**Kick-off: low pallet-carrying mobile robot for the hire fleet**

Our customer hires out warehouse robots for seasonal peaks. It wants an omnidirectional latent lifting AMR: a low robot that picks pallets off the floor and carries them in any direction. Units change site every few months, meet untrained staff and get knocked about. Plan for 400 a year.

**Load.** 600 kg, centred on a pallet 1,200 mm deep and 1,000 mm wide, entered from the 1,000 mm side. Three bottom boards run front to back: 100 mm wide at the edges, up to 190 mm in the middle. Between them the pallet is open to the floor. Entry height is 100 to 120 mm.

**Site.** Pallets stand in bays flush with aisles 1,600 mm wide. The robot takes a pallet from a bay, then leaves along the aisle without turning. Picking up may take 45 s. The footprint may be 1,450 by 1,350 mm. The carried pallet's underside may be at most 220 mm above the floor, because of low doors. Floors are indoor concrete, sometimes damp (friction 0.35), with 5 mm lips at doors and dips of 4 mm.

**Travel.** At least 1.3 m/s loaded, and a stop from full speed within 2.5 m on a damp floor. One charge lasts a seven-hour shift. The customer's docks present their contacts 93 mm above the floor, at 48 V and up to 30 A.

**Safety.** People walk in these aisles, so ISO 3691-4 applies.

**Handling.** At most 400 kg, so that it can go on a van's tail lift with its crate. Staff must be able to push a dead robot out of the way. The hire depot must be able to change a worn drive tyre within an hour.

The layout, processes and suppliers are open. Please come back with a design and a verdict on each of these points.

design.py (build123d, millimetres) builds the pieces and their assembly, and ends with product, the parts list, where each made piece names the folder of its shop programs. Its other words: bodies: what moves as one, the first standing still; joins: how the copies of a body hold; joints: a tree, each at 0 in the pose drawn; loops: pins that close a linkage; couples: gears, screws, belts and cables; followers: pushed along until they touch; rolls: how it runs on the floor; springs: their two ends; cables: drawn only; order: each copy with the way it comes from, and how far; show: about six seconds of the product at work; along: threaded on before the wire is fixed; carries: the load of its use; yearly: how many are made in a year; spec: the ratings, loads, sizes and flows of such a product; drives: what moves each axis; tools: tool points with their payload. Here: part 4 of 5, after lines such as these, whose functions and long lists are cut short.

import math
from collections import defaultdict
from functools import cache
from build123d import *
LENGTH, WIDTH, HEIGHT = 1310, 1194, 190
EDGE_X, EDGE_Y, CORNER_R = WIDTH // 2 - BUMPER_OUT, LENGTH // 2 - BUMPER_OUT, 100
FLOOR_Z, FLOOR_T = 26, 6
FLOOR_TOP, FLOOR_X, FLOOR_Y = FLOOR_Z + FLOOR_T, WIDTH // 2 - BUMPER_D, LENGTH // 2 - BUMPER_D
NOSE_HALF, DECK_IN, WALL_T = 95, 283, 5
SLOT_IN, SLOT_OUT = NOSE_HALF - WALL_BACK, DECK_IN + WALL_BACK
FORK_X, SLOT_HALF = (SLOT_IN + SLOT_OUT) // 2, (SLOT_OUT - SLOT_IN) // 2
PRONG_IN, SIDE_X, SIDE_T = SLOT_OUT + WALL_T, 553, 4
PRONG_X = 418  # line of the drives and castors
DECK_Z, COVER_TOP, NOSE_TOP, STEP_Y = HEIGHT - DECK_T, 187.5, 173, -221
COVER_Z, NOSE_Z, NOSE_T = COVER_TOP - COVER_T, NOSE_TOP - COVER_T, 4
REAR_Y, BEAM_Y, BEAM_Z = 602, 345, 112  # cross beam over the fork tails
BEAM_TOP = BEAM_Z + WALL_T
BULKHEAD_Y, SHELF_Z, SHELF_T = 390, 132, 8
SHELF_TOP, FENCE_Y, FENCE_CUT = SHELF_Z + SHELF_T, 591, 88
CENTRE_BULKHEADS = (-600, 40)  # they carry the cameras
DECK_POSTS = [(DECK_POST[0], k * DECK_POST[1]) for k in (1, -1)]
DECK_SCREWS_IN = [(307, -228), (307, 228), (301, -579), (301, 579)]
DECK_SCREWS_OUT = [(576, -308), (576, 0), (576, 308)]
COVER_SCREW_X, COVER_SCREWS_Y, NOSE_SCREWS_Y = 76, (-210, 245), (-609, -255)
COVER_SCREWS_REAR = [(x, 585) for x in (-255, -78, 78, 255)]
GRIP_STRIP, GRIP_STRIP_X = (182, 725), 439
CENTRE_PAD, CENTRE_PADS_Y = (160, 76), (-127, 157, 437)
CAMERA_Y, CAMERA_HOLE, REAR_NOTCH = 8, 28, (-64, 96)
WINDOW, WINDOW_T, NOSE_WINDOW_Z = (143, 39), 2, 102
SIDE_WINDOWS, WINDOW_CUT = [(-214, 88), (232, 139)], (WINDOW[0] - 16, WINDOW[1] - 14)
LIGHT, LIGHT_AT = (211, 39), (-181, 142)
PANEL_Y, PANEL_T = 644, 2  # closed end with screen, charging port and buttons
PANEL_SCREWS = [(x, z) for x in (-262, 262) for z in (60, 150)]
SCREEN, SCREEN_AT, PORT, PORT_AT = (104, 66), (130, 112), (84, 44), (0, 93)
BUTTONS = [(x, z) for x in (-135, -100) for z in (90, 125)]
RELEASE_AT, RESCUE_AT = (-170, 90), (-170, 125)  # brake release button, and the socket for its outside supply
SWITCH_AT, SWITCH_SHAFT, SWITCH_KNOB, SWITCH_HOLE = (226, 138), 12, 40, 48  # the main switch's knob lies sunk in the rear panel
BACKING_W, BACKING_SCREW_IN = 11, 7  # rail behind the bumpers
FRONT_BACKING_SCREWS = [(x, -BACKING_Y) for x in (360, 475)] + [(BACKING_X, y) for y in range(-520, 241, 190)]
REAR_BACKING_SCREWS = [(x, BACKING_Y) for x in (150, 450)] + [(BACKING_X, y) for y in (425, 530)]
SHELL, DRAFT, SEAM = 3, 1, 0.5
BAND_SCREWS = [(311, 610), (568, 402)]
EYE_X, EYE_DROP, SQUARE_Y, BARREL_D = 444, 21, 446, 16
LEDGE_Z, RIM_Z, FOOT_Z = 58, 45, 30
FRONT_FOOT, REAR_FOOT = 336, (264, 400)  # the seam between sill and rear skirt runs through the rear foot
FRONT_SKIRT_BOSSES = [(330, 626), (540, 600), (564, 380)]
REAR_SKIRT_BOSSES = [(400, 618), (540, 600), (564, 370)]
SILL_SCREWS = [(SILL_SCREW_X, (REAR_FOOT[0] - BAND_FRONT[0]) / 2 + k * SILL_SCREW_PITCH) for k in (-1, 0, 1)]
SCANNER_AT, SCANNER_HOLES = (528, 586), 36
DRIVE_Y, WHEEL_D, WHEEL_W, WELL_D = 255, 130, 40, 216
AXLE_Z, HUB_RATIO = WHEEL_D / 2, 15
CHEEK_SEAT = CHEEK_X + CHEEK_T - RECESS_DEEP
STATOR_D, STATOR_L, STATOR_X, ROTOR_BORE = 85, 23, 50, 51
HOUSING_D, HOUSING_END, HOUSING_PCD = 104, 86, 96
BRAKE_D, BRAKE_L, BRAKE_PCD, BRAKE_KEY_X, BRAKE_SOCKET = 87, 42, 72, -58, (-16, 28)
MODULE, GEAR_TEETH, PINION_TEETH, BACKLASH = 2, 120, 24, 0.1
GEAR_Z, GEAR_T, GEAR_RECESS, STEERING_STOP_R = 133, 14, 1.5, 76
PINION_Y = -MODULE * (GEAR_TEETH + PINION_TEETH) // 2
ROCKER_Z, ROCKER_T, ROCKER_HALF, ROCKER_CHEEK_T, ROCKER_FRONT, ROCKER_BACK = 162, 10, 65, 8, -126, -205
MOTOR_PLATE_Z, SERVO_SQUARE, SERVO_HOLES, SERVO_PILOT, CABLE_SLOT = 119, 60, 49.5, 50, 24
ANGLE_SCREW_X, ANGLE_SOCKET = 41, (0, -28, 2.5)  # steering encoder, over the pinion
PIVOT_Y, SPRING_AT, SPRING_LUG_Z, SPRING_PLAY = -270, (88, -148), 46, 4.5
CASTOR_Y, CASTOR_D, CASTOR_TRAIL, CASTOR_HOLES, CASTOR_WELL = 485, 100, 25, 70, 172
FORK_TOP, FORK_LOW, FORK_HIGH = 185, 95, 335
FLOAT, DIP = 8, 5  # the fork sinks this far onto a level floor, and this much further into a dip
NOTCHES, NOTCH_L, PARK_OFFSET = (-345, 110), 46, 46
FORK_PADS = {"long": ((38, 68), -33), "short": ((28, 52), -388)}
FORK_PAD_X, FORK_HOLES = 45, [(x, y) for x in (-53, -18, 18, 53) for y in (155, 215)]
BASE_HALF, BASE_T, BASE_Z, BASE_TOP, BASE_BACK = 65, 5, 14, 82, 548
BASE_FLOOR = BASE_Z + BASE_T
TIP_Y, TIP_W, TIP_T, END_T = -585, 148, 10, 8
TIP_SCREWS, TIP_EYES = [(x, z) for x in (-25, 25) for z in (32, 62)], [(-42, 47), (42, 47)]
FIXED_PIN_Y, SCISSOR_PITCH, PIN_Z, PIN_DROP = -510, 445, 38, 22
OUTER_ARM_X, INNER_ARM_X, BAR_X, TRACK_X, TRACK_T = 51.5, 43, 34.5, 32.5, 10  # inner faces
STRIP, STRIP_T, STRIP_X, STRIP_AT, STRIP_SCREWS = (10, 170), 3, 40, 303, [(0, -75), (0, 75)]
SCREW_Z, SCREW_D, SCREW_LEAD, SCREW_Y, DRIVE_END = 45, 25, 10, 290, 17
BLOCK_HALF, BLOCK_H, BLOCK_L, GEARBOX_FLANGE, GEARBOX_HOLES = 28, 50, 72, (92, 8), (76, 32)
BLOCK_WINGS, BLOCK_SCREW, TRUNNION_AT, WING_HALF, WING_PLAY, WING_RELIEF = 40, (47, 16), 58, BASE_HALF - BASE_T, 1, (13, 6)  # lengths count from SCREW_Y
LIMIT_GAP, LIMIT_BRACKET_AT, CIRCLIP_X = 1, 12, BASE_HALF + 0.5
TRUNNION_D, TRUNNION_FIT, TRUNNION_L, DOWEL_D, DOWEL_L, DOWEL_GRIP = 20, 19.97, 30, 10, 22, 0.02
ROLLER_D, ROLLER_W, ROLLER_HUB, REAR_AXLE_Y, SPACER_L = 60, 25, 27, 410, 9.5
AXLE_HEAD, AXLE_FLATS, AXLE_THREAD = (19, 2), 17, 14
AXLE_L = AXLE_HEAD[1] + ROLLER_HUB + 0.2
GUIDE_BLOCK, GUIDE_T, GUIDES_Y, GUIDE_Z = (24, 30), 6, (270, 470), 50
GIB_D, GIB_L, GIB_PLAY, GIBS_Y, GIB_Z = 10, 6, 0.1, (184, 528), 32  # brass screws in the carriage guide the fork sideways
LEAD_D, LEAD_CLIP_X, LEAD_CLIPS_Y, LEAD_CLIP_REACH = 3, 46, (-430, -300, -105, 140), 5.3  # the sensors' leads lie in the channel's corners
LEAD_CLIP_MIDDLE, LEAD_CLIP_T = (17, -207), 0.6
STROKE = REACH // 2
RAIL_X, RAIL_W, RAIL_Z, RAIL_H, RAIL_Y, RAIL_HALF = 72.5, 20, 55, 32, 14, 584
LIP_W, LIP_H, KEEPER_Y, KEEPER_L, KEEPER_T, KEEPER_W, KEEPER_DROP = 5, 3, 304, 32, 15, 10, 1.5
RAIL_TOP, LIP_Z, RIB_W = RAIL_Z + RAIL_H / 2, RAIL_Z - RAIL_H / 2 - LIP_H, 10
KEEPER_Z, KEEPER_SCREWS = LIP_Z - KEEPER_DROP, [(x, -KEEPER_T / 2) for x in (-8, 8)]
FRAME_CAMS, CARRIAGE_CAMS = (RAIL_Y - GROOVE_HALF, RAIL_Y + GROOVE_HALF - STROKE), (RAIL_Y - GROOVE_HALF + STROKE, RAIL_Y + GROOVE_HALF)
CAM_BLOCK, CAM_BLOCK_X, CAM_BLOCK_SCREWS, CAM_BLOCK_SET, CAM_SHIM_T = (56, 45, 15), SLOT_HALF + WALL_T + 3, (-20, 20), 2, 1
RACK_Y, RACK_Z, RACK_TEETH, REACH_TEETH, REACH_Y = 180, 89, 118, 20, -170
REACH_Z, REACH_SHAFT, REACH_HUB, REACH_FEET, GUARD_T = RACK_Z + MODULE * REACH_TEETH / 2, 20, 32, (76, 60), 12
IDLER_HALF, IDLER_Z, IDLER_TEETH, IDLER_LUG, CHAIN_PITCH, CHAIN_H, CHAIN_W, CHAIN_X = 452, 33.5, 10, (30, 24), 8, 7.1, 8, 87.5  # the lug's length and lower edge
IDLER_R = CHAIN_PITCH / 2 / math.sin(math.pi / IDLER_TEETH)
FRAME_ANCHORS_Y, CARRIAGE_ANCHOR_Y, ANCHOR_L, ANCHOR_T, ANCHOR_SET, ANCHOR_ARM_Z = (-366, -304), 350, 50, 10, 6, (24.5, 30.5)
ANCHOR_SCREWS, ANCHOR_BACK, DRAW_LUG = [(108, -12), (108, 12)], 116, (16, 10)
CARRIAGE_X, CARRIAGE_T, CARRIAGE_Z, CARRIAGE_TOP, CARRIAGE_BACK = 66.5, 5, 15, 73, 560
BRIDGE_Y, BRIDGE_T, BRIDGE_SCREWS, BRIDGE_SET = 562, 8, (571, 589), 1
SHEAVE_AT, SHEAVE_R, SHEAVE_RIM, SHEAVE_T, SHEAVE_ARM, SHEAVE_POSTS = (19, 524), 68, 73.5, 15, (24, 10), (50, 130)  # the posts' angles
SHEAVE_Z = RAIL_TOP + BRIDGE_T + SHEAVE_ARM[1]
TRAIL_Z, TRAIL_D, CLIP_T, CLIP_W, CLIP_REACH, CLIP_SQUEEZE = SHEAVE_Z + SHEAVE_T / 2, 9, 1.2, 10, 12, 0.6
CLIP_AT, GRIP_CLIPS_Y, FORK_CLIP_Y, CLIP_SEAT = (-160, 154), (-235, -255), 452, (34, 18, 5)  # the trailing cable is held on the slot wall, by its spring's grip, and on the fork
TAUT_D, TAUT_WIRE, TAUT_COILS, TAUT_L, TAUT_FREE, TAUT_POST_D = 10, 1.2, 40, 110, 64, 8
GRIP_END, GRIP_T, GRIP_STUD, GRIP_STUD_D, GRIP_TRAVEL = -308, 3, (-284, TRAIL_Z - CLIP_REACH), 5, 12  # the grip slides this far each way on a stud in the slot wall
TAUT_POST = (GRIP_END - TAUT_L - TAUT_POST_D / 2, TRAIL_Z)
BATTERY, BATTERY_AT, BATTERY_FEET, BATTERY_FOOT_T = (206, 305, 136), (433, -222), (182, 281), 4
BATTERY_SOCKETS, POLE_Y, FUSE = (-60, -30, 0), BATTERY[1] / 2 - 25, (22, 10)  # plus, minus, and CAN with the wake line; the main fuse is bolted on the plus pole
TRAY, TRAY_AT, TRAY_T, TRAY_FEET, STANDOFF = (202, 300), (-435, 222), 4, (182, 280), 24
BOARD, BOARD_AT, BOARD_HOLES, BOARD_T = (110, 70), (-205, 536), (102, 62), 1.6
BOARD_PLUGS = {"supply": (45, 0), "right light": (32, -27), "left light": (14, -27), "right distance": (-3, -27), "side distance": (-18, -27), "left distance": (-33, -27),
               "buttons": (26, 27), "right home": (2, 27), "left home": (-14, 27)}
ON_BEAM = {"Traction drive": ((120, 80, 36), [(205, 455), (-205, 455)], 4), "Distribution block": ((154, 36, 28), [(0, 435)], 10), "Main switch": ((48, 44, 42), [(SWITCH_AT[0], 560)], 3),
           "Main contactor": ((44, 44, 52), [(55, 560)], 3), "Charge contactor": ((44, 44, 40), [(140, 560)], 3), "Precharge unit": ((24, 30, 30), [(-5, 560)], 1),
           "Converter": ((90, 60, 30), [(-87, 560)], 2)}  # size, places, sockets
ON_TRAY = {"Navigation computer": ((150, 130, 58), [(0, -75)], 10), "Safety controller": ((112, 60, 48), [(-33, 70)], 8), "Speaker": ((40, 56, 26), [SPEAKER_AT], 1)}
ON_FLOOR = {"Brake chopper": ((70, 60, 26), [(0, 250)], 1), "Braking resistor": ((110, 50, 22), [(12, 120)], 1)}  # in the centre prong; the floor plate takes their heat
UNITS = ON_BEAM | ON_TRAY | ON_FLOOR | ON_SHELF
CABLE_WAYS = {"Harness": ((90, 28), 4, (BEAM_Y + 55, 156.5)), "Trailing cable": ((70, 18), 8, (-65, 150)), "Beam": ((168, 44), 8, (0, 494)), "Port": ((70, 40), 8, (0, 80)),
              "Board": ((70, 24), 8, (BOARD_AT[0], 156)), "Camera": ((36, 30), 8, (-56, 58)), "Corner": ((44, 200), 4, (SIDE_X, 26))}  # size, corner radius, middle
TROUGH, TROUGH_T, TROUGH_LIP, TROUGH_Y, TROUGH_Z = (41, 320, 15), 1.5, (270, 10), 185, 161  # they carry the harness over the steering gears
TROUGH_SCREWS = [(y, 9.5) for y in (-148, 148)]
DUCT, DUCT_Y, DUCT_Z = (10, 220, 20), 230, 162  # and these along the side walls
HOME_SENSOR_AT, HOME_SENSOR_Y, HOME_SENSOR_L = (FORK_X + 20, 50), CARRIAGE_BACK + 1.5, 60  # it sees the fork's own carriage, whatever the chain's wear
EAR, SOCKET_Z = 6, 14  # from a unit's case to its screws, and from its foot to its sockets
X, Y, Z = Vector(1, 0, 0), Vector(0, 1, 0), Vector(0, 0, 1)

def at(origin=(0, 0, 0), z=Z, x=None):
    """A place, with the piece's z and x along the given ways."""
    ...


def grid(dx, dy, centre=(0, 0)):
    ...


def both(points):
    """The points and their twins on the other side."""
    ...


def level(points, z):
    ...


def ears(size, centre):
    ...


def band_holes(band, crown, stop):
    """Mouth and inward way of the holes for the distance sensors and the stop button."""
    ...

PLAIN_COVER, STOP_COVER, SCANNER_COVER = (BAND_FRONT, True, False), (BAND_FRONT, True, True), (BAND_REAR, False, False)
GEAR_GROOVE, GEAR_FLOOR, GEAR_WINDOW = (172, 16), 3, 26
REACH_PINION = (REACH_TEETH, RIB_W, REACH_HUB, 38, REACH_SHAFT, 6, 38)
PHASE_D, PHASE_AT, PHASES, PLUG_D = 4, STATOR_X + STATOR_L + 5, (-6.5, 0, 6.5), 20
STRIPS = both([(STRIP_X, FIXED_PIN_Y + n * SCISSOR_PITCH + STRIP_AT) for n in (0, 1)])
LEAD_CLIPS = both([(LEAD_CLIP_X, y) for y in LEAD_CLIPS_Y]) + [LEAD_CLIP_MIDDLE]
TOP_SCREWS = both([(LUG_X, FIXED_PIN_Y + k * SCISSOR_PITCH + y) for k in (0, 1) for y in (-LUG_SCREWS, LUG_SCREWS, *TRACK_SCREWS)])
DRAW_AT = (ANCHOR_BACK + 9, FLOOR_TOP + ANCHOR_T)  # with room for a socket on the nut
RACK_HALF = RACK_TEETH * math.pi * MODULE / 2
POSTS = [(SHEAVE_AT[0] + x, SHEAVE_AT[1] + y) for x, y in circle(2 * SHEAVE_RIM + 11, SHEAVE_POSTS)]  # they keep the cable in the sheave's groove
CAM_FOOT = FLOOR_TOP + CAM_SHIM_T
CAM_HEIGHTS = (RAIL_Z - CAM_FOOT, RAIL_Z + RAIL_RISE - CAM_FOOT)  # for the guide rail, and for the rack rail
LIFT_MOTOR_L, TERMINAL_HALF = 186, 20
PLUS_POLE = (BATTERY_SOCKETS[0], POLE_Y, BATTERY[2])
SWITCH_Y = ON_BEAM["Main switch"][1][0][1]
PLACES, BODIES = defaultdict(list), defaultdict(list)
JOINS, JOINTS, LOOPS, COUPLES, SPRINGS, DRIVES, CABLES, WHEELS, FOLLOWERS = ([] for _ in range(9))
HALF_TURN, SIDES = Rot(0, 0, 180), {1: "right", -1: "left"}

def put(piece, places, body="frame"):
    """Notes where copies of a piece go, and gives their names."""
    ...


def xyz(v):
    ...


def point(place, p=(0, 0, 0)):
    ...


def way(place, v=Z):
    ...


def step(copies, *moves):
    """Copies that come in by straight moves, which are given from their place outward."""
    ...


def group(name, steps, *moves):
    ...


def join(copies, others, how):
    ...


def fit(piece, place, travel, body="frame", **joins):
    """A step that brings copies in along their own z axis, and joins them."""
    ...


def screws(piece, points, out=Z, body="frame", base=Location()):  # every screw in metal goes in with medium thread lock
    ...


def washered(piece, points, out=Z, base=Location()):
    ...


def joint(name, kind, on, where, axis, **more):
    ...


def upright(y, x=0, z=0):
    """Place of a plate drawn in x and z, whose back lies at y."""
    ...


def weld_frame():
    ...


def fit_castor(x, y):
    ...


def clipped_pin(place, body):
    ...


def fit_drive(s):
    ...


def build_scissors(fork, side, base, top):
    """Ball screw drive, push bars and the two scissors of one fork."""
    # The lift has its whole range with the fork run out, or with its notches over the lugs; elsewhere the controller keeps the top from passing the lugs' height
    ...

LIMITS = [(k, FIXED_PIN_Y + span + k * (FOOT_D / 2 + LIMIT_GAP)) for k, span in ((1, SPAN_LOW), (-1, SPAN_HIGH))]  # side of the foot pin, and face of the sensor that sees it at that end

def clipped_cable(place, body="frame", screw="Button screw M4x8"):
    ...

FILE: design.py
def build_fork(s):
    """A fork in its carriage, between the two rails of its intermediate stage."""
    side, fork = SIDES[s], Pos(s * FORK_X, 0, 0)
    rails = joint("reach" if s > 0 else "left rails", "slide", "frame", point(fork, (0, RAIL_Y, RAIL_Z)), -Y, range=[0, STROKE])
    carriage = joint(f"{side} carriage", "slide", rails, point(fork, (0, CARRIAGE_CAMS[1], RAIL_Z)), -Y, range=[0, STROKE])
    # Parked, the top hangs on its lugs and the closing scissors draw the base up; otherwise the base stands on the floor, and follows it into a dip
    base = joint(f"{side} fork", "slide", carriage, point(fork, (0, GUIDES_Y[0], GUIDE_Z)), Z, range=[-FLOAT - DIP, 0], after={"reach": PARK_OFFSET / 2})
    top = f"{side} fork top"
    beside = lambda k, x, y, z: fork * at((k * x, y, z), k * X, k * Y)
    channel = put("Fork base", fork * Pos(0, 0, BASE_Z), base)
    end = fork * upright(TIP_Y + TIP_T)
    steps = [step(channel), fit("Fork end plate", end * Pos(0, 0, -END_T), 20, base, weld=channel), fit("Clip seat", fork * at((0, FORK_CLIP_Y, BASE_TOP), Z, s * X), 20, base, weld=channel)]
    limits = [fork * at((0, y, PIN_Z), -k * Y, k * X) for k, y in LIMITS]
    brackets = [place * Pos(0, 0, -LIMIT_BRACKET_AT - BASE_T) for place in limits]
    steps.append(step(put("Limit bracket", brackets, base), Z * 70))
    join(steps[-1]["put"], channel, "weld")
    for place, bracket in zip(limits, brackets):
        steps += [fit("Limit sensor", place, -32, base), fit("Sensor nut", bracket * Rot(180, 0, 0), 18, base)]
    steps += [fit("Fork tip sensor", [end * Pos(*p, 6) for p in TIP_EYES], 32, base), fit("Sensor nut", [end * at((*p, -END_T), -Z) for p in TIP_EYES], 18, base), fit("Fork tip", end, 15, base),
              screws("Countersunk screw M6x16", level(TIP_SCREWS, TIP_T), Z, base, end), fit("Wear strip", [fork * Pos(*p, BASE_FLOOR) for p in STRIPS], 70, base),
              screws("Countersunk screw M3x8", [(x + dx, y + dy, BASE_FLOOR + STRIP_T) for x, y in STRIPS for dx, dy in STRIP_SCREWS], Z, base, fork),
              fit("Lead clip", [fork * at((x, y, BASE_FLOOR), Z, X * math.copysign(1, x)) for x, y in LEAD_CLIPS], 70, base), screws("Button screw M3x5", level(LEAD_CLIPS, BASE_FLOOR + LEAD_CLIP_T), Z, base, fork)]
    hub = SPACER_L / 2 + 0.2 + ROLLER_HUB / 2
    front = joint(f"{side} front rollers", "hinge", base, point(fork, (0, FIXED_PIN_Y, PIN_Z)), X)
    rear = joint(f"{side} rear rollers", "hinge", base, point(fork, (0, REAR_AXLE_Y, PIN_Z)), X)
    steps.append(step(put("Floor roller", [beside(k, hub, FIXED_PIN_Y, PIN_Z) for k in (1, -1)], front), Z * 80))
    spacers = [beside(1, -SPACER_L / 2, FIXED_PIN_Y, PIN_Z)] + [beside(k, OUTER_ARM_X - n * (SPACER_L + 0.2), FIXED_PIN_Y, PIN_Z) for k in (1, -1) for n in (1, 2)]
    steps += [step(put("Pin spacer", place, base), Z * 80) for place in spacers]
    steps += group(f"{side} scissors", build_scissors(fork, side, base, top), Z * 80)
    steps += [fit("Trunnion", beside(k, BASE_HALF - TRUNNION_L, SCREW_Y + TRUNNION_AT, SCREW_Z), TRUNNION_L + 2, base, glue=[f"Bearing block-{len(PLACES['Bearing block'])}"]) for k in (1, -1)]
    steps.append(screws("Countersunk screw M6x16", [(BASE_HALF, SCREW_Y + BLOCK_SCREW[0], SCREW_Z + BLOCK_SCREW[1])], X, base, fork))
    for n in (0, 1):
        steps += clipped_pin(beside(1, 0, FIXED_PIN_Y + n * SCISSOR_PITCH, PIN_Z), base)[1]
    for k in (1, -1):
        axle = beside(k, BASE_HALF - BASE_T - AXLE_L, REAR_AXLE_Y, PIN_Z)
        steps += group(f"{side} rear roller {k + 2}", [step(put("Roller axle", axle, base)), fit("Floor roller", axle * Pos(0, 0, (AXLE_HEAD[1] + AXLE_L) / 2), 35, rear)], Z * 80)

    back = put("Carriage end", fork * upright(CARRIAGE_BACK), carriage)
    plates = {k: fit("Carriage side", beside(1, k * (CARRIAGE_X + CARRIAGE_T / 2) - CARRIAGE_T / 2, 0, 0), 20 * k, carriage, weld=back) for k in (1, -1)}
    anchor = step(put("Carriage anchor", fork * at((0, CARRIAGE_ANCHOR_Y, 0), Z, -s * X), carriage), -s * X * 20)
    join(anchor["put"], plates[-s]["put"], "weld")
    steps += group(f"{side} carriage", [step(back), *plates.values(), anchor], Y * 400)
    for k in (1, -1):
        face = beside(k, BASE_HALF, 0, 0)
        steps += [screws("Button screw M8x16", [(k * REAR_AXLE_Y, PIN_Z, 0)], Z, base, face), fit("Guide block", [face * Pos(k * y, GUIDE_Z, 0) for y in GUIDES_Y], 12, base),
                  screws("Countersunk screw M5x12", [(k * y, GUIDE_Z + j * 7, GUIDE_T) for y in GUIDES_Y for j in (1, -1)], Z, base, face),
                  fit("Gib screw", [face * Pos(k * y, GIB_Z, GIB_PLAY + GIB_L) for y in GIBS_Y], 10, carriage),
                  fit("Carriage cam roller", [beside(k, CARRIAGE_X + CARRIAGE_T, y, RAIL_Z) for y in CARRIAGE_CAMS], 10, carriage)]
    rack, idlers = put(f"Rack rail {side}", beside(-s, RAIL_X, RAIL_Y, RAIL_Z), rails), []
    fitting = [step(rack)]
    for j, name in ((-1, "front"), (1, "rear")):
        seat = beside(-s, RAIL_X + RAIL_W - RIB_W, RAIL_Y + j * IDLER_HALF, IDLER_Z)
        idlers.append((joint(f"{side} {name} idler", "hinge", rails, seat.position, -X), *put("Idler sprocket", seat, f"{side} {name} idler")))
        fitting.append(step(put("Idler stud", seat, rails) + [idlers[-1][1]], -s * X * 15))
    steps += [fit("Guide rail", beside(s, RAIL_X, RAIL_Y, RAIL_Z), 15, rails), *group(f"{side} rack rail", fitting, -s * X * 25)]
    for k in (1, -1):
        keeper = beside(k, CARRIAGE_X + CARRIAGE_T, KEEPER_Y, KEEPER_Z)
        steps += [fit("Rail keeper", keeper, 25, carriage), screws("Countersunk screw M5x14", level(KEEPER_SCREWS, KEEPER_W), Z, carriage, keeper)]
    bridge = fork * Pos(0, 0, RAIL_TOP)
    arm, spindle = bridge * Pos(s * SHEAVE_AT[0], 0, BRIDGE_T), fork * Pos(s * SHEAVE_AT[0], SHEAVE_AT[1], SHEAVE_Z)
    sheave = joint(f"{side} cable sheave", "hinge", rails, spindle.position, Z)
    steps += [fit("Rail bridge", bridge, 30, rails), screws("Button screw M6x16", both([(RAIL_X + RAIL_W / 2, y, BRIDGE_T) for y in BRIDGE_SCREWS]), Z, rails, bridge),
              fit("Sheave arm", arm, 30, rails), screws("Countersunk screw M5x16", [(0, y, SHEAVE_ARM[1]) for y in BRIDGE_SCREWS], Z, rails, arm),
              fit("Short standoff", [bridge * Pos(s * x, y, BRIDGE_T) for x, y in POSTS], 10, rails), fit("Cable sheave", spindle * Pos(0, 0, 0.2), 20, sheave), fit("Shoulder screw", spindle, 30, rails),
              *clipped_cable(fork * at((s * (SHEAVE_AT[0] - SHEAVE_R), FORK_CLIP_Y, BASE_TOP + CLIP_SEAT[2]), Z, s * X), base)]
    steps = group(f"{side} fork", steps, -Z * 6, -Y * 1300)  # it rolls in from the front, and is raised into mesh

    for k in (1, -1):
        for y in FRAME_CAMS:
            stand = beside(k, CAM_BLOCK_X, y, CAM_FOOT)
            moves = [k * X * 45, Z * 160] if k == s else [k * X * 18, Y * 70, Z * 160]
            shim = fit("Cam shim", fork * at((k * (CAM_BLOCK_X + CAM_BLOCK[2] / 2), y, FLOOR_TOP), Z, k * Y), -5)
            roller = fit("Frame cam roller", stand * Pos(0, CAM_HEIGHTS[k != s], 0) * Rot(180, 0, 0), 18)
            steps += group(f"{side} cam roller {k + 2} at {y}", [step(put("Cam block", stand)), roller, shim], *moves if y > -BULKHEAD_Y else [k * X * 18])
            steps += washered("Cap screw M6x20", [(k * (CAM_BLOCK_X + CAM_BLOCK[2] / 2), y + dy, FLOOR_Z) for dy in CAM_BLOCK_SCREWS], -Z, fork)
    held = [fork * at((0, y, 0), Z, -s * X) for y in FRAME_ANCHORS_Y]
    fixed = put("Frame anchor", held)
    draw = [(-s * DRAW_AT[0], y + k * DRAW_LUG[1] / 2, DRAW_AT[1]) for k, y in zip((-1, 1), FRAME_ANCHORS_Y)]
    steps += [step(fixed, -s * X * 18, Z * 160), screws("Cap screw M5x80", draw[:1], -Y, base=fork), fit("Draw nut", fork * at(draw[1], Y), 10)]
    chain = put("Chain", beside(-s, CHAIN_X, RAIL_Y, IDLER_Z), rails)
    steps += [{"put": chain, "in_place": "wound"}, *[fitted for place in held for fitted in washered("Cap screw M6x20", level(ANCHOR_SCREWS, FLOOR_TOP + ANCHOR_T), Z, place)]]
    wall, hang = s * SLOT_OUT, s * (FORK_X + SHEAVE_AT[0] + SHEAVE_R + TRAIL_D / 2 + CLIP_T)
    taut = at((wall - s * (TAUT_D / 2 + SEAM), GRIP_END, TAUT_POST[1]), -Y)
    spring = put("Cable spring", taut)
    (clip, *fixings), post = clipped_cable(at((wall, *CLIP_AT), -s * X, -Z)), fit("Spring anchor", at((wall, *TAUT_POST), -s * X), 7)
    steps += [clip, *[step(fitted["put"], -s * X * 20, Z * 60) for fitted in fixings], post, step(spring, Y * 40, Z * 110)]
    grip = [step(put("Grip plate", at((hang + (s - 1) * GRIP_T / 2, 0, 0), X)))]
    for y in GRIP_CLIPS_Y:
        grip += clipped_cable(at((hang, y, TRAIL_Z), -s * X, -Z), screw="Button screw M4x6")
    steps += [*group(f"{side} cable grip", grip, -s * X * 4, Z * 110), step(put("Grip stud", at((wall, *GRIP_STUD), -s * X)), -s * X * 11, -Y * 40, Z * 110)]
    SPRINGS.append({"copy": spring[0], "from": ["frame", xyz(taut.position)], "to": ["frame", xyz(point(taut, (0, 0, TAUT_L)))]})
    deck = fork * at((0, 0, FORK_TOP), -Z, -X)
    plate = fit("Fork top", deck, -30, top)
    steps += [plate, screws("Countersunk screw M5x10", level(TOP_SCREWS, FORK_TOP), Z, top, fork)]
    steps += [fit(f"{length.title()} fork pad", [fork * Pos(x, y, FORK_TOP) for x in (FORK_PAD_X, -FORK_PAD_X)], 10, top, glue=plate["put"]) for length, (_, y) in FORK_PADS.items()]
    FOLLOWERS.append({"joint": base, "between": [*plate["put"], f"Parking lug-{3 - 2 * s}"], "toward": -1})
    turn = math.degrees(1 / IDLER_R)  # the frame holds the upper run of the chain, and the carriage rides on the lower run
    COUPLES.extend([{"follows": idlers[0][0], "drive": rails, "ratio": turn, "between": [fixed[0], idlers[0][1]], "belt": chain[0]},
                    {"follows": idlers[1][0], "drive": idlers[0][0], "ratio": 1, "between": [idlers[1][1], idlers[0][1]], "belt": chain[0]},
                    {"follows": carriage, "drive": idlers[1][0], "ratio": 1 / turn, "between": [idlers[1][1], *anchor["put"]], "belt": chain[0]}])
    return steps, rails, rack


def fit_forks():
    pitch = math.pi * MODULE
    gap = (RACK_Y + RACK_HALF - REACH_Y + pitch / 2) % pitch - pitch / 2  # from the pinion's axis to the nearest gap of the rack
    tooth = (-Z).rotate(Axis.X, math.degrees(gap / (REACH_Z - RACK_Z)))
    shaft = joint("reach pinions", "hinge", "frame", (0, REACH_Y, REACH_Z), X)
    servo_parts = put("Reach servo", Pos(0, REACH_Y, REACH_Z)) + put("Reach servo shaft", at((0, REACH_Y, REACH_Z), X, tooth), shaft)
    steps = [step(servo_parts, Z * 20, Y * 60, Z * 150), screws("Cap screw M6x16", level(grid(*REACH_FEET, (0, REACH_Y)), FLOOR_Z), -Z)]
    for s in SIDES:
        seat = at((s * (FORK_X - RAIL_X - RAIL_W + RIB_W), REACH_Y, REACH_Z), -s * X, tooth)
        pinion_step = fit("Reach pinion", seat, -55, shaft)
        grub = screws("Set screw M5x8", [(0, REACH_SHAFT / 2 + 8, REACH_PINION[6])], Y, shaft, seat)
        fork, rails, rack = build_fork(s)
        steps += [pinion_step, step(grub["put"], way(seat, Y) * 9, -s * X * 8, Z * 100), *fork]
        turn = math.degrees(1 / (REACH_Z - RACK_Z))
        COUPLES.append({"follows": shaft, "drive": rails, "ratio": -turn, "between": pinion_step["put"] + rack} if s > 0 else {"follows": rails, "drive": shaft, "ratio": -1 / turn, "between": rack + pinion_step["put"]})
    DRIVES.append({"joint": "reach", "by": servo_parts, "rated": 1400, "peak": 4000, "speed": 125, "brake": True})
    return steps


def fit_cased(units, base, turn=Location()):
    steps = []
    for name, (size, spots, _) in units.items():
        steps += [step(put(name, [base * Pos(*p, 0) * turn for p in spots]), *[Z * 3, -Y * 24] * (spots[0][1] > BOARD_AT[1]), Z * 70), screws("Button screw M4x8", [(*p, 3) for spot in spots for p in ears(size, spot)], base=base)]
    return steps


def fit_cable_ways(wall):
    """The troughs over the steering gears slide in past the rockers."""
    steps = []
    for s, k in ((1, 1), (-1, -1), (-1, 1)):
        trough = at((s * PRONG_IN, k * TROUGH_Y, TROUGH_Z), Z, s * X)
        held = screws("Button screw M4x6", [(TROUGH_T, *p) for p in TROUGH_SCREWS], X, base=trough)
        steps += [step(put("Cable trough", trough), *[-k * Y * 300] * (k == s), s * X * 35, Z * 30), step(held["put"], s * X * 40, Z * 30)]
    return steps + [fit("Cable duct", [at((s * (SIDE_X - SIDE_T), k * DUCT_Y, DUCT_Z), Z, -s * X) for k in (1, -1)], 25, glue=wall["side", s]) for s in SIDES]


def fit_electrics():
    tray, board, pole = Pos(*TRAY_AT, FLOOR_TOP + STANDOFF), Pos(*BOARD_AT, BEAM_TOP), Pos(*BATTERY_AT, FLOOR_TOP) * Pos(PLUS_POLE)
    steps = [fit("Battery", Pos(*BATTERY_AT, FLOOR_TOP), 170), screws("Cap screw M6x10", level(grid(*BATTERY_FEET, BATTERY_AT), FLOOR_TOP + BATTERY_FOOT_T)),
             fit("Main fuse", pole, 30), screws("Button screw M8x16", [(0, 0, FUSE[1])], base=pole), *fit_cased(ON_FLOOR, Pos(0, 0, FLOOR_TOP)),
             fit("Short standoff", [Pos(*p, FLOOR_TOP) for p in grid(*TRAY_FEET, TRAY_AT)], 10), fit("Tray", tray, 140), screws("Button screw M5x10", level(grid(*TRAY_FEET), TRAY_T), base=tray),
             *fit_cased(ON_TRAY, tray * Pos(0, 0, TRAY_T)), *fit_cased(ON_BEAM, Pos(0, 0, BEAM_TOP), HALF_TURN), fit("Main switch knob", at((SWITCH_AT[0], SWITCH_Y, SWITCH_AT[1]), Y, Z), 60),
             fit("Board standoff", [board * Pos(*p, 0) for p in grid(*BOARD_HOLES)], 10), fit("IO board", board * Pos(0, 0, 10), 70), screws("Cap screw M3x8", level(grid(*BOARD_HOLES), 10 + BOARD_T), base=board),
             fit("Home sensor", [upright(HOME_SENSOR_Y, *p) for p in both([HOME_SENSOR_AT])], -HOME_SENSOR_L), fit("Sensor nut", [at((x, REAR_Y + WALL_T, z), Y) for x, z in both([HOME_SENSOR_AT])], 25)]
    front, middle = CENTRE_BULKHEADS
    cameras = [("Pallet camera", upright(front, 0, NOSE_WINDOW_Z), 45, Z * 100), ("Load code camera", upright(middle, 0, 140), 12, Z * 70), ("Floor code camera", at((0, middle, 80), -Y, -X), 12, -Y * 60)]
    for name, seat, x, move in cameras:
        steps += [step(put(name, seat), move), screws("Cap screw M4x16", both([(x, 0, -WALL_T)]), -Z, base=seat)]
    return steps


def barrel(piece, mouth, out, wall, along=None):
    seat = at(mouth, out, along)
    unit = put(piece, seat)
    if piece == "Stop button":
        unit += put("Stop button head", seat)
    return [step(unit, out * 30), fit("Panel nut", seat * at((0, 0, -wall), -Z), 24)]


def fit_corners():
    steps = []
    for sx, sy, cover, kind in ((-1, -1, "Plain", PLAIN_COVER), (1, -1, "Stop", STOP_COVER), (-1, 1, "Stop", STOP_COVER), (1, 1, "Scanner", SCANNER_COVER)):
        here, out = (lambda p: Vector(sx * Vector(p).X, sy * Vector(p).Y, Vector(p).Z)), Vector(sx, sy, 0)
        end, bosses = ("Front", FRONT_SKIRT_BOSSES) if sy < 0 else ("Rear", REAR_SKIRT_BOSSES)
        steps += [step(put(f"{end} skirt {SIDES[sx]}", HALF_TURN if sx < 0 > sy else Location()), out * 110), screws("Tapping screw 3.9x19", [here((*p, FLOOR_Z)) for p in bosses], -Z)]
        feet = grid(SCANNER_HOLES, SCANNER_HOLES, SCANNER_AT)[1:3]
        if kind is not SCANNER_COVER:
            steps += [step(put("Safety scanner", at(here((*SCANNER_AT, SHELF_Z)), -Z)), out * 70), screws("Cap screw M4x16", [here((*p, SHELF_TOP)) for p in feet])]
        else:
            steps += [fit("Navigation scanner", Pos(*SCANNER_AT, SHELF_TOP), 60), screws("Cap screw M4x16", level(feet, SHELF_Z), -Z)]
        fitted = [step(put(f"{cover} corner cover", HALF_TURN if sx < 0 else Location()))]
        for piece, (mouth, inward) in zip(["Round distance sensor", "Stop button" if cover == "Stop" else "Square distance sensor"], band_holes(*kind)):
            fitted += barrel(piece, here(mouth), -here(inward), SHELL)
        steps += group(f"{end.lower()} {SIDES[sx]} cover", fitted, Z * 100 if kind is SCANNER_COVER else out * 110)
        steps.append(screws("Button screw M5x10" if kind is SCANNER_COVER else "Button screw M5x16", [here((*p, kind[0][2])) for p in BAND_SCREWS]))
    return steps


FRONT_BUMPER = [(FRONT_FOOT + 5, -FLOOR_Y), (FLOOR_X, -FLOOR_Y), (FLOOR_X, REAR_FOOT[0] - 6)]
REAR_BUMPER = [(FLOOR_X, REAR_FOOT[1] + 5), (FLOOR_X, FLOOR_Y), (-FLOOR_X, FLOOR_Y), (-FLOOR_X, REAR_FOOT[1] + 5)]


def fit_covers(wall):
    steps = [fit("Long standoff", [at((x, REAR_Y + WALL_T, z), Y) for x, z in PANEL_SCREWS], 10)]
    fitted = [step(put("Rear panel", upright(PANEL_Y)))]
    for name, size, (x, z) in (("Touch screen", SCREEN, SCREEN_AT), ("Charging port", PORT, PORT_AT)):
        seat = at((x, PANEL_Y - PANEL_T, z), Y, -X)
        fitted += [fit(name, seat, -40), screws("Button screw M4x8", level(ears(size, (0, 0)), PANEL_T), base=seat)]
    for piece, (x, z) in [("Push button", p) for p in BUTTONS] + [("Brake release button", RELEASE_AT), ("Rescue socket", RESCUE_AT)]:
        fitted += barrel(piece, (x, PANEL_Y, z), Y, PANEL_T)
    steps += group("rear panel", fitted, Y * 50) + [screws("Button screw M5x10", [(x, PANEL_Y, z) for x, z in PANEL_SCREWS], Y)]
    steps += [step(put("Rear bumper rail", Location()) + put("Rear bumper", Location()), Y * 250), screws("Cap screw M4x16", level(both(REAR_BACKING_SCREWS), FLOOR_Z), -Z),
              fit("Window", upright(-EDGE_Y, 0, NOSE_WINDOW_Z), 10, glue=["Nose plate-1"])]
    for s, side in SIDES.items():
        feet, turn = [(s * x, y) for x, y in SILL_SCREWS], Rot(0, 0, 90 - 90 * s)
        steps += [fit("Short standoff", [Pos(*p, FLOOR_TOP) for p in feet], 10), step(put(f"Front bumper rail {side}", Location()) + put(f"Front bumper {side}", Location()), Vector(s, -1, 0) * 40),
                  screws("Cap screw M4x16", [(s * x, y, FLOOR_Z) for x, y in FRONT_BACKING_SCREWS], -Z)]
        steps += [step(put(f"Sill {side}", at((0, 0, LEDGE_Z), -Z, s * X)), Z * 20, s * X * 50), screws("Button screw M5x10", level(feet, LEDGE_Z))]
        low, high = (at((s * SIDE_X, *p), s * X) for p in SIDE_WINDOWS)
        radome = put("Window", high)
        join(radome, wall["side", s], "glue")
        steps += group(f"{side} antenna", [step(radome), fit("Antenna", high * Rot(180, 0, 0), 10, glue=radome)], s * X * 10)
        steps += [fit("Window", low, 10, glue=wall["side", s]), fit("Light strip", at((s * SIDE_X, *LIGHT_AT), s * X), 15, glue=wall["side", s])]
        deck = fit("Side deck", turn * Pos(0, 0, DECK_Z), 20)
        steps += [deck, screws("Countersunk screw M5x10", level(DECK_SCREWS_IN + DECK_POSTS, HEIGHT), base=turn), screws("Countersunk screw M4x8", level(DECK_SCREWS_OUT, HEIGHT), base=turn),
                  fit("Grip strip", turn * Pos(GRIP_STRIP_X, 0, HEIGHT), 10, glue=deck["put"])]
    cover = fit("Centre cover", at((0, 0, COVER_TOP), -Z, -X), -30)
    return steps + [fit("Nose cover", Pos(0, 0, NOSE_Z), 30), screws("Button screw M6x10", level(both([(COVER_SCREW_X, y) for y in NOSE_SCREWS_Y]), NOSE_TOP)), cover,
                    screws("Countersunk screw M4x8", level(both([(COVER_SCREW_X, y) for y in COVER_SCREWS_Y]) + COVER_SCREWS_REAR, COVER_TOP)),
                    fit("Centre pad", [Pos(0, y, COVER_TOP) for y in CENTRE_PADS_Y], 10, glue=cover["put"])]


def lay_out():
    steps, wall = weld_frame()
    for x, y in grid(2 * PRONG_X, 2 * CASTOR_Y):
        steps += fit_castor(int(x), int(y))
    return steps + fit_forks() + fit_drive(1) + fit_drive(-1) + fit_cable_ways(wall) + fit_electrics() + fit_corners() + fit_covers(wall)


ORDER = lay_out()


# ================================================================ harness
# 48 V, 80 A in 16 mm2: battery, main fuse on its plus pole, lockable main switch, and from there two leads to the distribution block, one straight and one through the main contactor.
#   With the main switch off, nothing beyond it is live.
#   Ahead of the contactor: the converter, and the charge contactor (30 A in 6 mm2), which leads to the charging port. The dock feeds its coil through the port's two pilot
#   contacts, so the port is dead unless the robot is docked.
#   Behind it, each fused, and with 24 V for its logic, CAN and a safe-torque-off pair in the same sheath: the two traction drives (25 A in 4 mm2), which feed their motor, brake and
#   encoder through a drive plug; the two steering servos (6 A), the reach servo and the two lift servos (12 A in 1.5 mm2), whose drives and encoders are built in. Reach and lift have brakes.
#   Also behind it, the brake chopper (4 mm2): above 58 V it puts 1.5 kW into its 2.2 ohm resistor. A loaded stop gives 1.05 kJ at 1 kW, which a full or parted battery need not take.
#   The precharge unit lies across the main contactor, and fills the drives' capacitors before that closes.
#   From each drive plug five loose torsion leads (360 degrees a metre) lie in a slack loop, pass down the hollow steering axis and end at motor, brake and encoder. 110 degrees of
#   steering twist their free 0.4 m by 275 degrees a metre. Brake and encoder have sockets; the phases have single 45 A housings, which pass the gear's groove and lock together in the plug.
# 24 V, 12 A: converter, distribution block. From the block: the drives' logic, computer (with the cameras, screen, speaker and antennas), safety controller (with the scanners) and I/O board.
# The first push button wakes the battery's management board, through the block and the battery's CAN lead.
# Brake release, 24 V 2 A from the block or, on a dead robot, from a pack in the rescue socket: while its button is held, a pair of cores in the drives' sheaths feeds the two wheel brakes
#   and the reach brake through diodes in their plugs, past the drives. The robot and its forks can then be pushed by hand; the lifts stay braked. The button's second contact holds the torque off.
# Safety controller: its cable to the block brings its 24 V and both wheels' speeds, and carries the torque-off pairs of all seven drives; a second cable works the main contactor.
#   Both stop buttons, the three bumpers, the two steering encoders and the four scanners each have their own cable to it; the front scanners pass on the front distance sensors.
#   It picks the scanners' fields by the wheels' speeds and the steering angles, and stops the robot if these disagree.
#   The sprung wheels bear 1070 N each, empty or loaded. On a damp floor (friction 0.35) they grip with 750 N, which is 0.8 m/s2 on 930 kg; so starts, which castor drag hinders, are ramped at 0.5 m/s2, and stops at 0.7 (21 N m, 16 A).
#   The fields are sized for that, loaded or not: 0.15 s of response, the ramp and 0.15 m to spare make 2.0 m at 1.5 m/s, 1.1 m at 1.0 and 0.5 m at 0.5. Sills are crossed rolling, at 0.3 m/s; after a stop against one, the robot first backs off 0.3 m.
#   On any stop the drives ramp down first. After 2.5 s, or at standstill, their torque goes off and the brakes fall in; only then does a stop button or a bumper open the main contactor.
# I/O board: light strips, push buttons, rear distance sensors, home sensors; the fork tip sensors and the lift's limit sensors are read by the lift servos' inputs.
# Each cable is drawn as one sheath with all its cores, and its plugs as the sockets of the units
def cable(d, *corners, finish="black rubber"):
    """Runs straight between its corners and bends at three diameters; a body's name holds for the corners after it."""
    body, spots = "frame", []
    for corner in corners:
        if isinstance(corner, str):
            body = corner
        else:
            spots.append((body, Vector(corner)))
    ways = [(b[1] - a[1]).normalized() for a, b in zip(spots, spots[1:])]
    through = [(*spots[0], ways[0])]
    for (body, p), before, after in zip(spots[1:], ways, ways[1:]):
        reach = 3.1 * d * math.tan(math.radians(before.get_angle(after) / 2))
        through += [(body, q, w) for q, w in ((p - before * reach, before), (p + after * reach, after)) if (q - through[-1][1]).length > 1 or w is after]
    through.append((*spots[-1], ways[-1]))
    CABLES.append({"d": d, "finish": finish, "through": [[body, xyz(p), xyz(w)] for body, p, w in through]})


def socket(name, n, lead, z=None, copy=0, side=1):
    """The last corner of a cable, lead before the n-th socket of a unit, and its end there."""
    (length, width, _), _, count = UNITS[name]
    place = PLACES[name][copy]
    end = point(place, ((n - (count - 1) / 2) * length / count, side * (width / 2 + 4), SOCKET_Z))
    corner = end + way(place, Y) * side * lead
    return [Vector(corner.X, corner.Y, z or corner.Z), end]


LANES = [(PRONG_IN + x, *rest) for x, *rest in ((8.3, 167.1, 388, 164), (16.4, 166.1, 376, 163), (25, 167.6, 398, 164), (34.8, 167.1, 408, 162), (17, 174, 402, 166))]  # x and z in a trough, y and z at the slot wall's window
DUCT_LANES = [(SIDE_X - x, DUCT_Z + z) for x, z in ((9.5, 11), (6.6, 15.5), (11, 15.5), (6.6, 2.4), (11, 2.4), (9, 6.2))]  # scanner, light strip, antenna, bumper, stop button, steering encoder
EDGE_LANE, CORNER_Z, OVER_Z, UNDER_Z = SIDE_X - 10.5, 119, 166, 160.5  # beside the side walls, under the corner shelves, and in two layers over the units on the cross beam


def trunk(s, n, start, y=None):
    """From y = start along the troughs, to the turn into the cross beam."""
    x, z, turn, low = LANES[n]
    return [(s * x, start, z), (s * x, BEAM_Y + 3, z), (s * x, y or turn, low)]


def ducted(s, n, start, y, low=OVER_Z):
    """From y = start along the side wall's ducts, to the turn at y."""
    x, z = DUCT_LANES[n]
    return [(s * x, start, z), (s * x, BEAM_Y, z), (s * x, y, low)]


def over_shelf(s, x, z, y):
    """From under a rear corner shelf, up round its edge, to the turn at y."""
    return [(s * x, BULKHEAD_Y - 24, z), (s * x, BULKHEAD_Y - 24, OVER_Z - 8), (s * (x - 12), y, OVER_Z)]


def past_castor(sx, sy, z):
    return [(sx * SCANNER_AT[0], sy * (SCANNER_AT[1] - 46), z), (sx * 516, sy * CASTOR_Y, z), (sx * (EDGE_LANE - 2), sy * (BULKHEAD_Y + 25), z), (sx * EDGE_LANE, sy * (BULKHEAD_Y - 20), z)][:4 if sy < 0 else 3]


def lead(sx, sy, kind, n):
    """The back of the n-th sensor or button in a corner cover."""
    mouth, inward = band_holes(*kind)[n]
    back = mouth + inward * 24
    return Vector(sx * back.X, sy * back.Y, back.Z)


def from_bumper(sx, sy, y):
    """From a bumper's rail, up beside the castor and through the bulkhead, to y."""
    return [(sx * x, sy * along, z) for x, along, z in ((FLOOR_X - BACKING_W, 470, 38), (512, 470, 38), (512, 470, 114.5), (EDGE_LANE - 3, BULKHEAD_Y + 25, 114.5), (EDGE_LANE - 3, y, 114.5))]


def from_stop_button(s, y):
    """From the stop button on that side through the bulkhead, to y."""
    back = lead(s, -s, STOP_COVER, 1)
    return [back, (s * 543, back.Y - 4, 108), (s * (EDGE_LANE - 3), -s * (BULKHEAD_Y + 25), 110), (s * (EDGE_LANE - 3), -s * y, 110)]


def from_above(name, n, y, z, side=1):
    """Along y at the height z, and down to a socket on the tray."""
    corner, end = socket(name, n, 22, side=side)
    return [(end.X, y, z), (end.X, corner.Y, z), corner, end]


def to_safety(n, y, z):
    corner, end = socket("Safety controller", n, 22)
    return [(end.X, y, z), corner, end]


def to_computer(n, y, z):
    return from_above("Navigation computer", n, y, z)


def to_board(plug, y, z):
    end = Vector(*BOARD_AT, BEAM_TOP + 10 + BOARD_T) + Vector(BOARD_PLUGS[plug])
    return [(end.X, y, z), (end.X, end.Y, z), end]

def wire_drive(s):
    """Motor, brake and encoder through the steering axis to the drive plug, and from there to the traction drive; the drive's supply; the steering servo and its encoder."""
    side, here, copy = SIDES[s], Rot(0, 0, 90 - 90 * s) * Pos(PRONG_X, DRIVE_Y, 0), s < 0
    local = lambda *points: [point(here, p) for p in points]
    inward = lambda count, k: k if s > 0 else count - 1 - k
    groove, slot, pitch = GEAR_Z + GEAR_FLOOR + 2.1, ROCKER_Z + ROCKER_T / 2 + 0.1, PHASE_D + 0.2

    def loop(x, y, n, across):
        """Up the steering axis at x, y, out through the rocker's slot, and round over the shelf to the plug's n-th socket."""
        end = socket("Drive plug", n, 0, copy=copy)[1] + s * X * across
        far = point(here, (x, 305 + x, end.Z))
        return [*local((x, y, groove)), f"{side} suspension", *local((x, y, slot), (x, ROCKER_HALF + 25, slot)), "frame", *local((x, 150, end.Z)), far, (end.X, far.Y, end.Z), end]

    for k, y in enumerate(PHASES):
        lie = (k - 1) * pitch
        cable(PHASE_D, f"{side} steering", *local((PHASE_AT, y, AXLE_Z + STATOR_D / 2 - 2.5), (PHASE_AT, y, AXLE_Z + HOUSING_D / 2 + 2), (PHASE_AT, lie, groove)), *loop(k * pitch, lie, 0, -lie), finish="orange rubber")
    back, across, high = -CHEEK_SEAT - BRAKE_L - 5, -BRAKE_SOCKET[0], AXLE_Z + BRAKE_SOCKET[1] + 5
    cable(4, f"{side} steering", *local((back, across, high), (back, across, high + 10), (-72, 3, groove)), *loop(-pitch, 3, 1, -2))
    cable(3, f"{side} steering", *local((-91, 0, AXLE_Z + 26), (-91, -3, 112), (-76, -3, 124), (-76, -3, groove)), *loop(-8, -3, 1, 2))
    for n, (d, plug, across, k) in enumerate(((10, 0, 0, 1), (4, 1, -2, 0), (3, 1, 2, 2))):
        corner, end = (p + s * X * across for p in socket("Drive plug", plug, 22, copy=copy, side=-1))
        if s > 0:
            onward = [(end.X, 383, end.Z)] if n == 0 else [corner, (end.X, 400 - 4 * n, 144), (PRONG_IN + 35, 400 - 4 * n, 144), (PRONG_IN + 10, 400 - 4 * n, 149)]
        else:
            onward = [corner, *trunk(s, n + 2, -BEAM_Y - 20, BULKHEAD_Y - 6 + 5 * n)]
        cable(d, end, *onward, *socket("Traction drive", inward(4, k), 34 - 5 * n, 146, copy), finish="orange rubber" if n == 0 else "black rubber")
    cable(12, *socket("Traction drive", inward(4, 3), 40, copy=copy)[::-1], *socket("Distribution block", inward(10, 0), 42))
    servo_top, (x, z, *_) = (0, PINION_Y - 122, MOTOR_PLATE_Z + 12), LANES[1]
    cable(7, f"{side} suspension", *local(servo_top), "frame", *local((*servo_top[:2], z)), *trunk(s, 1, point(here, servo_top).Y), *socket("Distribution block", inward(10, 2), 44, 150))
    angle, pivot = Vector(0, PINION_Y, ROCKER_Z + ROCKER_T) + Vector(ANGLE_SOCKET), point(here, (20, PIVOT_Y, OVER_Z))
    onward = [*ducted(s, 5, pivot.Y, 412, UNDER_Z), *from_above("Safety controller", 6, 412, UNDER_Z, -1)] if s > 0 else from_above("Safety controller", 5, 100, OVER_Z, -1)
    cable(4, f"{side} suspension", *local(angle, (0, ROCKER_BACK - 5, angle.Z)), "frame", pivot, *onward, finish="yellow rubber")


def wire_fork(s):
    """The trailing cable: through the slot wall, by a slack loop to the spring's grip, round the sheave and to the clip on the fork. Then the fork's sensors."""
    side, fork, (window, low), bend = SIDES[s], s * FORK_X, CABLE_WAYS["Trailing cable"][2], 3.1 * TRAIL_D
    centre, wall, x = Vector(fork + s * SHEAVE_AT[0], SHEAVE_AT[1], TRAIL_Z), s * (SLOT_OUT - CLIP_T - TRAIL_D / 2), s * LANES[0][0]
    run, back, loop = centre.X + s * SHEAVE_R, centre.X - s * SHEAVE_R, GRIP_CLIPS_Y[1] - bend - 7
    cable(TRAIL_D, *socket("Distribution block", 1 if s > 0 else 8, 34, 150)[::-1], *trunk(s, 0, TROUGH_Y - TROUGH[1] / 2 - 5)[::-1], (x, window + 45, low), (x, window + 30, low), (wall, window - 30, low),
          (wall, CLIP_AT[0] + 20, CLIP_AT[1]), (wall, loop, CLIP_AT[1]), (run, loop, TRAIL_Z), (run, GRIP_CLIPS_Y[0] + CLIP_W, TRAIL_Z))
    on_fork, terminal = BASE_TOP + CLIP_SEAT[2] + CLIP_T + TRAIL_D / 2, SCREW_Y + BLOCK_L + 50
    wrap = [(centre + Vector(s * SHEAVE_R, 0, 0).rotate(Axis.Z, s * a), Y.rotate(Axis.Z, s * a)) for a in (0, 45, 90, 135, 180)]
    CABLES[-1]["through"] += [["reach" if s > 0 else "left rails", xyz(p), xyz(w)] for p, w in (*wrap, ((back, centre.Y - SHEAVE_R / 2, TRAIL_Z), -Y))]
    CABLES[-1]["through"] += [[f"{side} fork", xyz(p), xyz(w)] for p, w in (((back, FORK_CLIP_Y + CLIP_W / 2, on_fork), -Y), ((back, terminal + bend + 1, on_fork), -Y), ((fork - s * TERMINAL_HALF, terminal, on_fork - 2), s * X))]

    floor, lane = BASE_FLOOR + LEAD_D / 2, LEAD_CLIP_X + LEAD_CLIP_REACH

    def to_terminal(k, x, y, z):
        """Under the clips in the channel's corner, up behind the bearing block, and to the terminal box."""
        rise = REAR_AXLE_Y - ROLLER_D / 2 - 2
        return [(fork + k * x, y, floor), (fork + k * x, rise - 3, floor), (fork + k * x, rise, z), (fork + k * x, rise + 21, z), (fork + k * TERMINAL_HALF, rise + 21, z)]

    for x, z in TIP_EYES:
        cable(LEAD_D, f"{side} fork", (fork + x, TIP_Y + 34, z), (fork + x, TIP_Y + 44, z), *to_terminal(math.copysign(1, x), lane + LEAD_D, TIP_Y + 47, 82))
    middle, ahead = LEAD_CLIP_MIDDLE[0] + LEAD_CLIP_REACH, LIMITS[1][1] - 40  # both limit sensors' leads cross the floor 34 ahead of the push bars' farthest place
    for k, y in LIMITS:
        tail = y + k * 30
        cable(LEAD_D, f"{side} fork", (fork, tail, PIN_Z), (fork, tail + k * 10, PIN_Z), (fork + k * middle, tail + k * 10, floor), *[(fork + middle, ahead, floor)] * (k > 0), *to_terminal(k, lane, ahead, 78))


def wire_side(s):
    """The front corner's scanner, distance sensor and bumper, the light strip and the antenna on one side."""
    side, scanner = SIDES[s], Vector(s * SCANNER_AT[0], -SCANNER_AT[1], CORNER_Z)
    home = from_above("Safety controller", 5, 412, OVER_Z) if s > 0 else [(socket("Safety controller", 0, 0)[1].X, 384, 150), *socket("Safety controller", 0, 22)]
    cable(5, scanner + Y * 24, *past_castor(s, -1, CORNER_Z), *ducted(s, 0, -DUCT_Y - DUCT[1] / 2 - 16, 412 if s > 0 else 384), *home)
    cable(3, lead(s, -1, PLAIN_COVER, 0), (s * EYE_X, -600, CORNER_Z + 3), (s * 480, -SCANNER_AT[1], CORNER_Z), scanner - s * X * 24)
    home = [*ducted(s, 3, -BEAM_Y - 9, 424, UNDER_Z), *from_above("Safety controller", 3, 424, UNDER_Z, -1)] if s > 0 else [*ducted(s, 3, -BEAM_Y - 9, 378, UNDER_Z), *from_above("Safety controller", 1, 378, UNDER_Z)]
    cable(3, *from_bumper(s, -1, 366), *home, finish="yellow rubber")
    light = Vector(s * (SIDE_X - 7), LIGHT_AT[0] + LIGHT[0] / 2 - 6, 146)
    cable(3, light, light + Y * 20, *ducted(s, 1, 0, 424), *to_board(f"{side} light", 424, OVER_Z))
    antenna, mouth = Vector(s * (SIDE_X - WINDOW_T), SIDE_WINDOWS[1][0] - 45, SIDE_WINDOWS[1][1]), DUCT_Y - DUCT[1] / 2 - 12
    cable(2, antenna, antenna + Vector(-s * 8, -4, 0), (s * DUCT_LANES[2][0], mouth, antenna.Z), *ducted(s, 2, mouth, 427 if s > 0 else 362), *to_computer(*(2, 427) if s > 0 else (1, 362), OVER_Z))


def wire_power():
    front = lambda n, lead, z=None: socket("Distribution block", n, lead, z)
    rear = lambda n, lead, z=None: socket("Distribution block", n, lead, z, side=-1)
    starts = [(BATTERY_AT[0] + x, BATTERY_AT[1] + POLE_Y + out, FLOOR_TOP + BATTERY[2] + up) for x, (out, up) in zip(BATTERY_SOCKETS, ((FUSE[0] / 2, FUSE[1] / 2), (9, -5), (9, -5)))]
    pole = lambda k, n, y=None: [starts[k], (starts[k][0], -62 + 8 * k, 170 + 2 * k), (LANES[n][0], 8 * k, 177 if k > 1 else 170), *trunk(1, n, 70, y)]
    switch = socket("Main switch", 0, 24, 160)
    cable(9, *pole(0, 2, 436), (switch[0].X, 436, 160), *switch, finish="red rubber")
    cable(9, *pole(1, 3), *front(3, 32, 156))
    cable(4, *pole(2, 4), *front(4, 22, 162))
    cable(7, *socket("Main switch", 1, 30, 143)[::-1], (110, 504, 143), *rear(0, 30, 143), finish="red rubber")
    cable(9, *socket("Main switch", 2, 26)[::-1], *socket("Main contactor", 0, 26), finish="red rubber")
    corner, end = rear(6, 26)
    cable(8, end, corner, (end.X, corner.Y, FLOOR_TOP + SOCKET_Z), *socket("Brake chopper", 0, 60))
    cable(7, *socket("Brake chopper", 0, 15, side=-1)[::-1], *socket("Braking resistor", 0, 15))
    (x, z), behind, (corner, end) = RELEASE_AT, PANEL_Y - 33.5, rear(5, 20)
    cable(3, (x, PANEL_Y - 24, RESCUE_AT[1]), (x, behind, RESCUE_AT[1]), (x, behind, z + 3), (x, PANEL_Y - 24, z + 3))
    cable(3, (x, PANEL_Y - 24, z - 3), (x, behind, z - 3), (-27, behind, 74), (-27, 540, 74), (end.X, corner.Y, 74), corner - Z * 2, end - Z * 2)
    cable(9, *socket("Main contactor", 2, 20)[::-1], *rear(1, 20), finish="red rubber")
    cable(4, *socket("Precharge unit", 0, 21, 141)[::-1], *socket("Main contactor", 1, 14, 141))
    (x, z), (corner, end) = BUTTONS[0], rear(5, 33)
    cable(2, (x + 3, PANEL_Y - 24, z), (x + 3, PANEL_Y - 32, z), (26, PANEL_Y - 32, z), (26, 520, z), (corner.X, corner.Y, z), corner + Z * 5, end + Z * 5)
    cable(5, *socket("Converter", 0, 15)[::-1], *rear(8, 15))
    cable(5, *socket("Converter", 1, 20)[::-1], *rear(9, 20))
    cable(4, *rear(7, 14)[::-1], (-40, 485, 162), (-140, 500, 162), *to_board("supply", 0, 162)[1:])
    port = lambda x, y, z: [(x, y, z), (x, PANEL_Y - PANEL_T - 26, z)]
    cable(6, *rear(2, 50, 152)[::-1], *socket("Charge contactor", 0, 27, 146), finish="red rubber")
    corner, end = socket("Charge contactor", 2, 25, 123)
    cable(6, end, corner, (16, corner.Y, corner.Z), *port(16, corner.Y, 85), finish="red rubber")
    corner, end = rear(4, 24)
    cable(6, end, corner, *port(-16, corner.Y, 85))
    corner, end = socket("Charge contactor", 1, 16, 168)
    cable(3, end + Z * 4, end + Vector(0, -12, 4), corner, (0, 500, corner.Z), *port(0, 500, 94))
    corner, end = rear(3, 32)
    plug = Vector(0, REACH_Y - 165, REACH_Z + 28)
    cable(9, end, corner, (end.X, corner.Y, 72), (40, 300, 72), (40, 150, 163), (40, -230, 163), plug + Y * 30, plug)
    cable(6, *front(6, 24, 143)[::-1], (30 - PRONG_IN, 372, 149), *to_computer(8, 372, 149))
    cable(7, *front(5, 50, 143)[::-1], (30 - PRONG_IN, 363, 150), *from_above("Safety controller", 4, 363, 150, -1), finish="yellow rubber")
    cable(5, *socket("Navigation computer", 0, 10)[::-1], *socket("Safety controller", 1, 10, side=-1))
    coil = point(PLACES["Main contactor"][0], (0, 0, ON_BEAM["Main contactor"][0][2]))
    cable(4, coil, coil + Vector(0, -9, 9), coil + Vector(0, -128, 9), (-200, 436, OVER_Z), *from_above("Safety controller", 0, 436, OVER_Z, -1), finish="yellow rubber")


def wire_sensors():
    front, middle = CENTRE_BULKHEADS
    cameras = [[(-56, front - 16, NOSE_WINDOW_Z - 15.5), (-60, front - 16, 58)], [(-22, CAMERA_Y, 140), (-46, CAMERA_Y, 140), (-46, CAMERA_Y, 64)], [(-22, CAMERA_Y + 12, 80), (-68, CAMERA_Y + 12, 80), (-68, CAMERA_Y + 12, 50)]]
    for n, start in enumerate(cameras):
        x, _, z = start[-1]
        y, high = 360 + 4.5 * n, OVER_Z
        cable(4, *start, (x, 300, z), (-64 - 6 * n, 480, z), (-64 - 6 * n, 480, high + 8), (-64 - 6 * n, y, high + 8), (30 - PRONG_IN, y, high), *to_computer(7 - n, y, high), finish="green rubber")
    behind, window = REAR_Y + WALL_T, BOARD_AT[0]
    cable(4, (SCREEN_AT[0], behind + 18, SCREEN_AT[1] + SCREEN[1] / 2), (SCREEN_AT[0], behind + 18, 163), (window - 25, behind + 18, 163), (window - 25, 438, 163), *to_computer(4, 438, 160))
    for s, side in SIDES.items():
        tail = Vector(s * HOME_SENSOR_AT[0], HOME_SENSOR_Y + HOME_SENSOR_L, HOME_SENSOR_AT[1])
        onward = to_board(f"{side} home", tail.Y + 10, 155)
        cable(3, tail, tail + Y * 10, *[(*onward[0][:2], tail.Z + 8)] * (s > 0), *onward)
    for k, (x, z) in enumerate(BUTTONS):
        cable(2, (x, PANEL_Y - 24, z), (x, behind + 2 + k, z), (x - 6 * (k % 2), behind + 2 + k, 150), *to_board("buttons", behind + 2 + k, 150))
    corner, end = socket("Navigation computer", 9, 14)
    cable(3, end, corner, (-325, corner.Y, 74), (-325, 344, 74), *socket("Speaker", 0, 20))
    cable(3, *from_stop_button(1, 361), (EDGE_LANE - 3, -361, 150), *ducted(1, 4, -BEAM_Y - 9, 418, UNDER_Z), *from_above("Safety controller", 7, 418, UNDER_Z), finish="yellow rubber")
    cable(3, *from_stop_button(-1, 370), *to_safety(2, 370, 110), finish="yellow rubber")
    cable(3, *from_bumper(-1, 1, 374), *to_safety(3, 374, 114.5), finish="yellow rubber")
    cable(5, (-SCANNER_AT[0], SCANNER_AT[1] - 24, CORNER_Z), *past_castor(-1, 1, CORNER_Z), (-EDGE_LANE, 368, CORNER_Z), *to_safety(4, 368, CORNER_Z))
    cable(5, (*SCANNER_AT, SHELF_TOP), (*SCANNER_AT, CORNER_Z), *past_castor(1, 1, CORNER_Z), *over_shelf(1, EDGE_LANE, CORNER_Z, 418), *from_above("Safety controller", 6, 418, OVER_Z))
    for s, kind, plug, z in ((1, SCANNER_COVER, "right distance", 113), (-1, STOP_COVER, "left distance", 122)):
        cable(3, lead(s, 1, kind, 0), (s * EYE_X, 590, z), *past_castor(s, 1, z)[1:], *over_shelf(s, EDGE_LANE - 5, z, 407), *to_board(plug, 407, OVER_Z))
    back = lead(1, 1, SCANNER_COVER, 1)
    cable(3, back, (EDGE_LANE + 4, back.Y, back.Z), *over_shelf(1, EDGE_LANE + 4, back.Z, 430), *to_board("side distance", 430, OVER_Z))


def wire_up():
    for s in SIDES:
        wire_drive(s)
        wire_fork(s)
        wire_side(s)
    wire_power()
    wire_sensors()


wire_up()


S235, S355, C45, ALLOY, FREE_CUTTING = "mild steel S235", "structural steel S355", "steel C45", "alloy steel 42CrMo4", "free-cutting steel 11SMnPb30"
BLACK, GREY, ORANGE, ZINC = "#2a2a2c paint", "#58585a paint", "#f26f21 plastic", "zinc steel"
CASTOR = "twin-wheel swivel castor 100 mm, polyurethane, 400 kg"
HUB_REDUCER = "planetary hub reducer 15:1 with hub bearings and seals, 40 N m, 110 N m peak"
DRIVE_WHEEL = "polyurethane drive wheel 130 x 40 on a steel hub, 400 kg"
TRACTION_MOTOR = "frameless motor 85 x 23, 48 V, 2.4 N m, 7.2 N m peak, 3300 rpm"
WHEEL_BRAKE = "spring brake 4 N m, 24 V 20 W, with dust ring and socket"
WHEEL_ENCODER = "magnetic encoder, bore 8, 14 bit, 5 V, with socket"
SLEWING_BEARING = "crossed roller bearing 55 x 120 x 15 with mounting holes, sealed"
STEERING_ENCODER = "safety encoder, absolute multiturn, magnetic, two channels, PL d, 24 V 1 W"
STEERING_SERVO = "servo gearmotor 48 V 200 W, 20:1 right-angle gearbox, 12 N m, with drive and absolute encoder"
REACH_SERVO = "servo gearmotor 48 V 400 W, 25:1 right-angle gearbox with through shaft, 29 N m, with drive, brake 1.3 N m and absolute encoder"
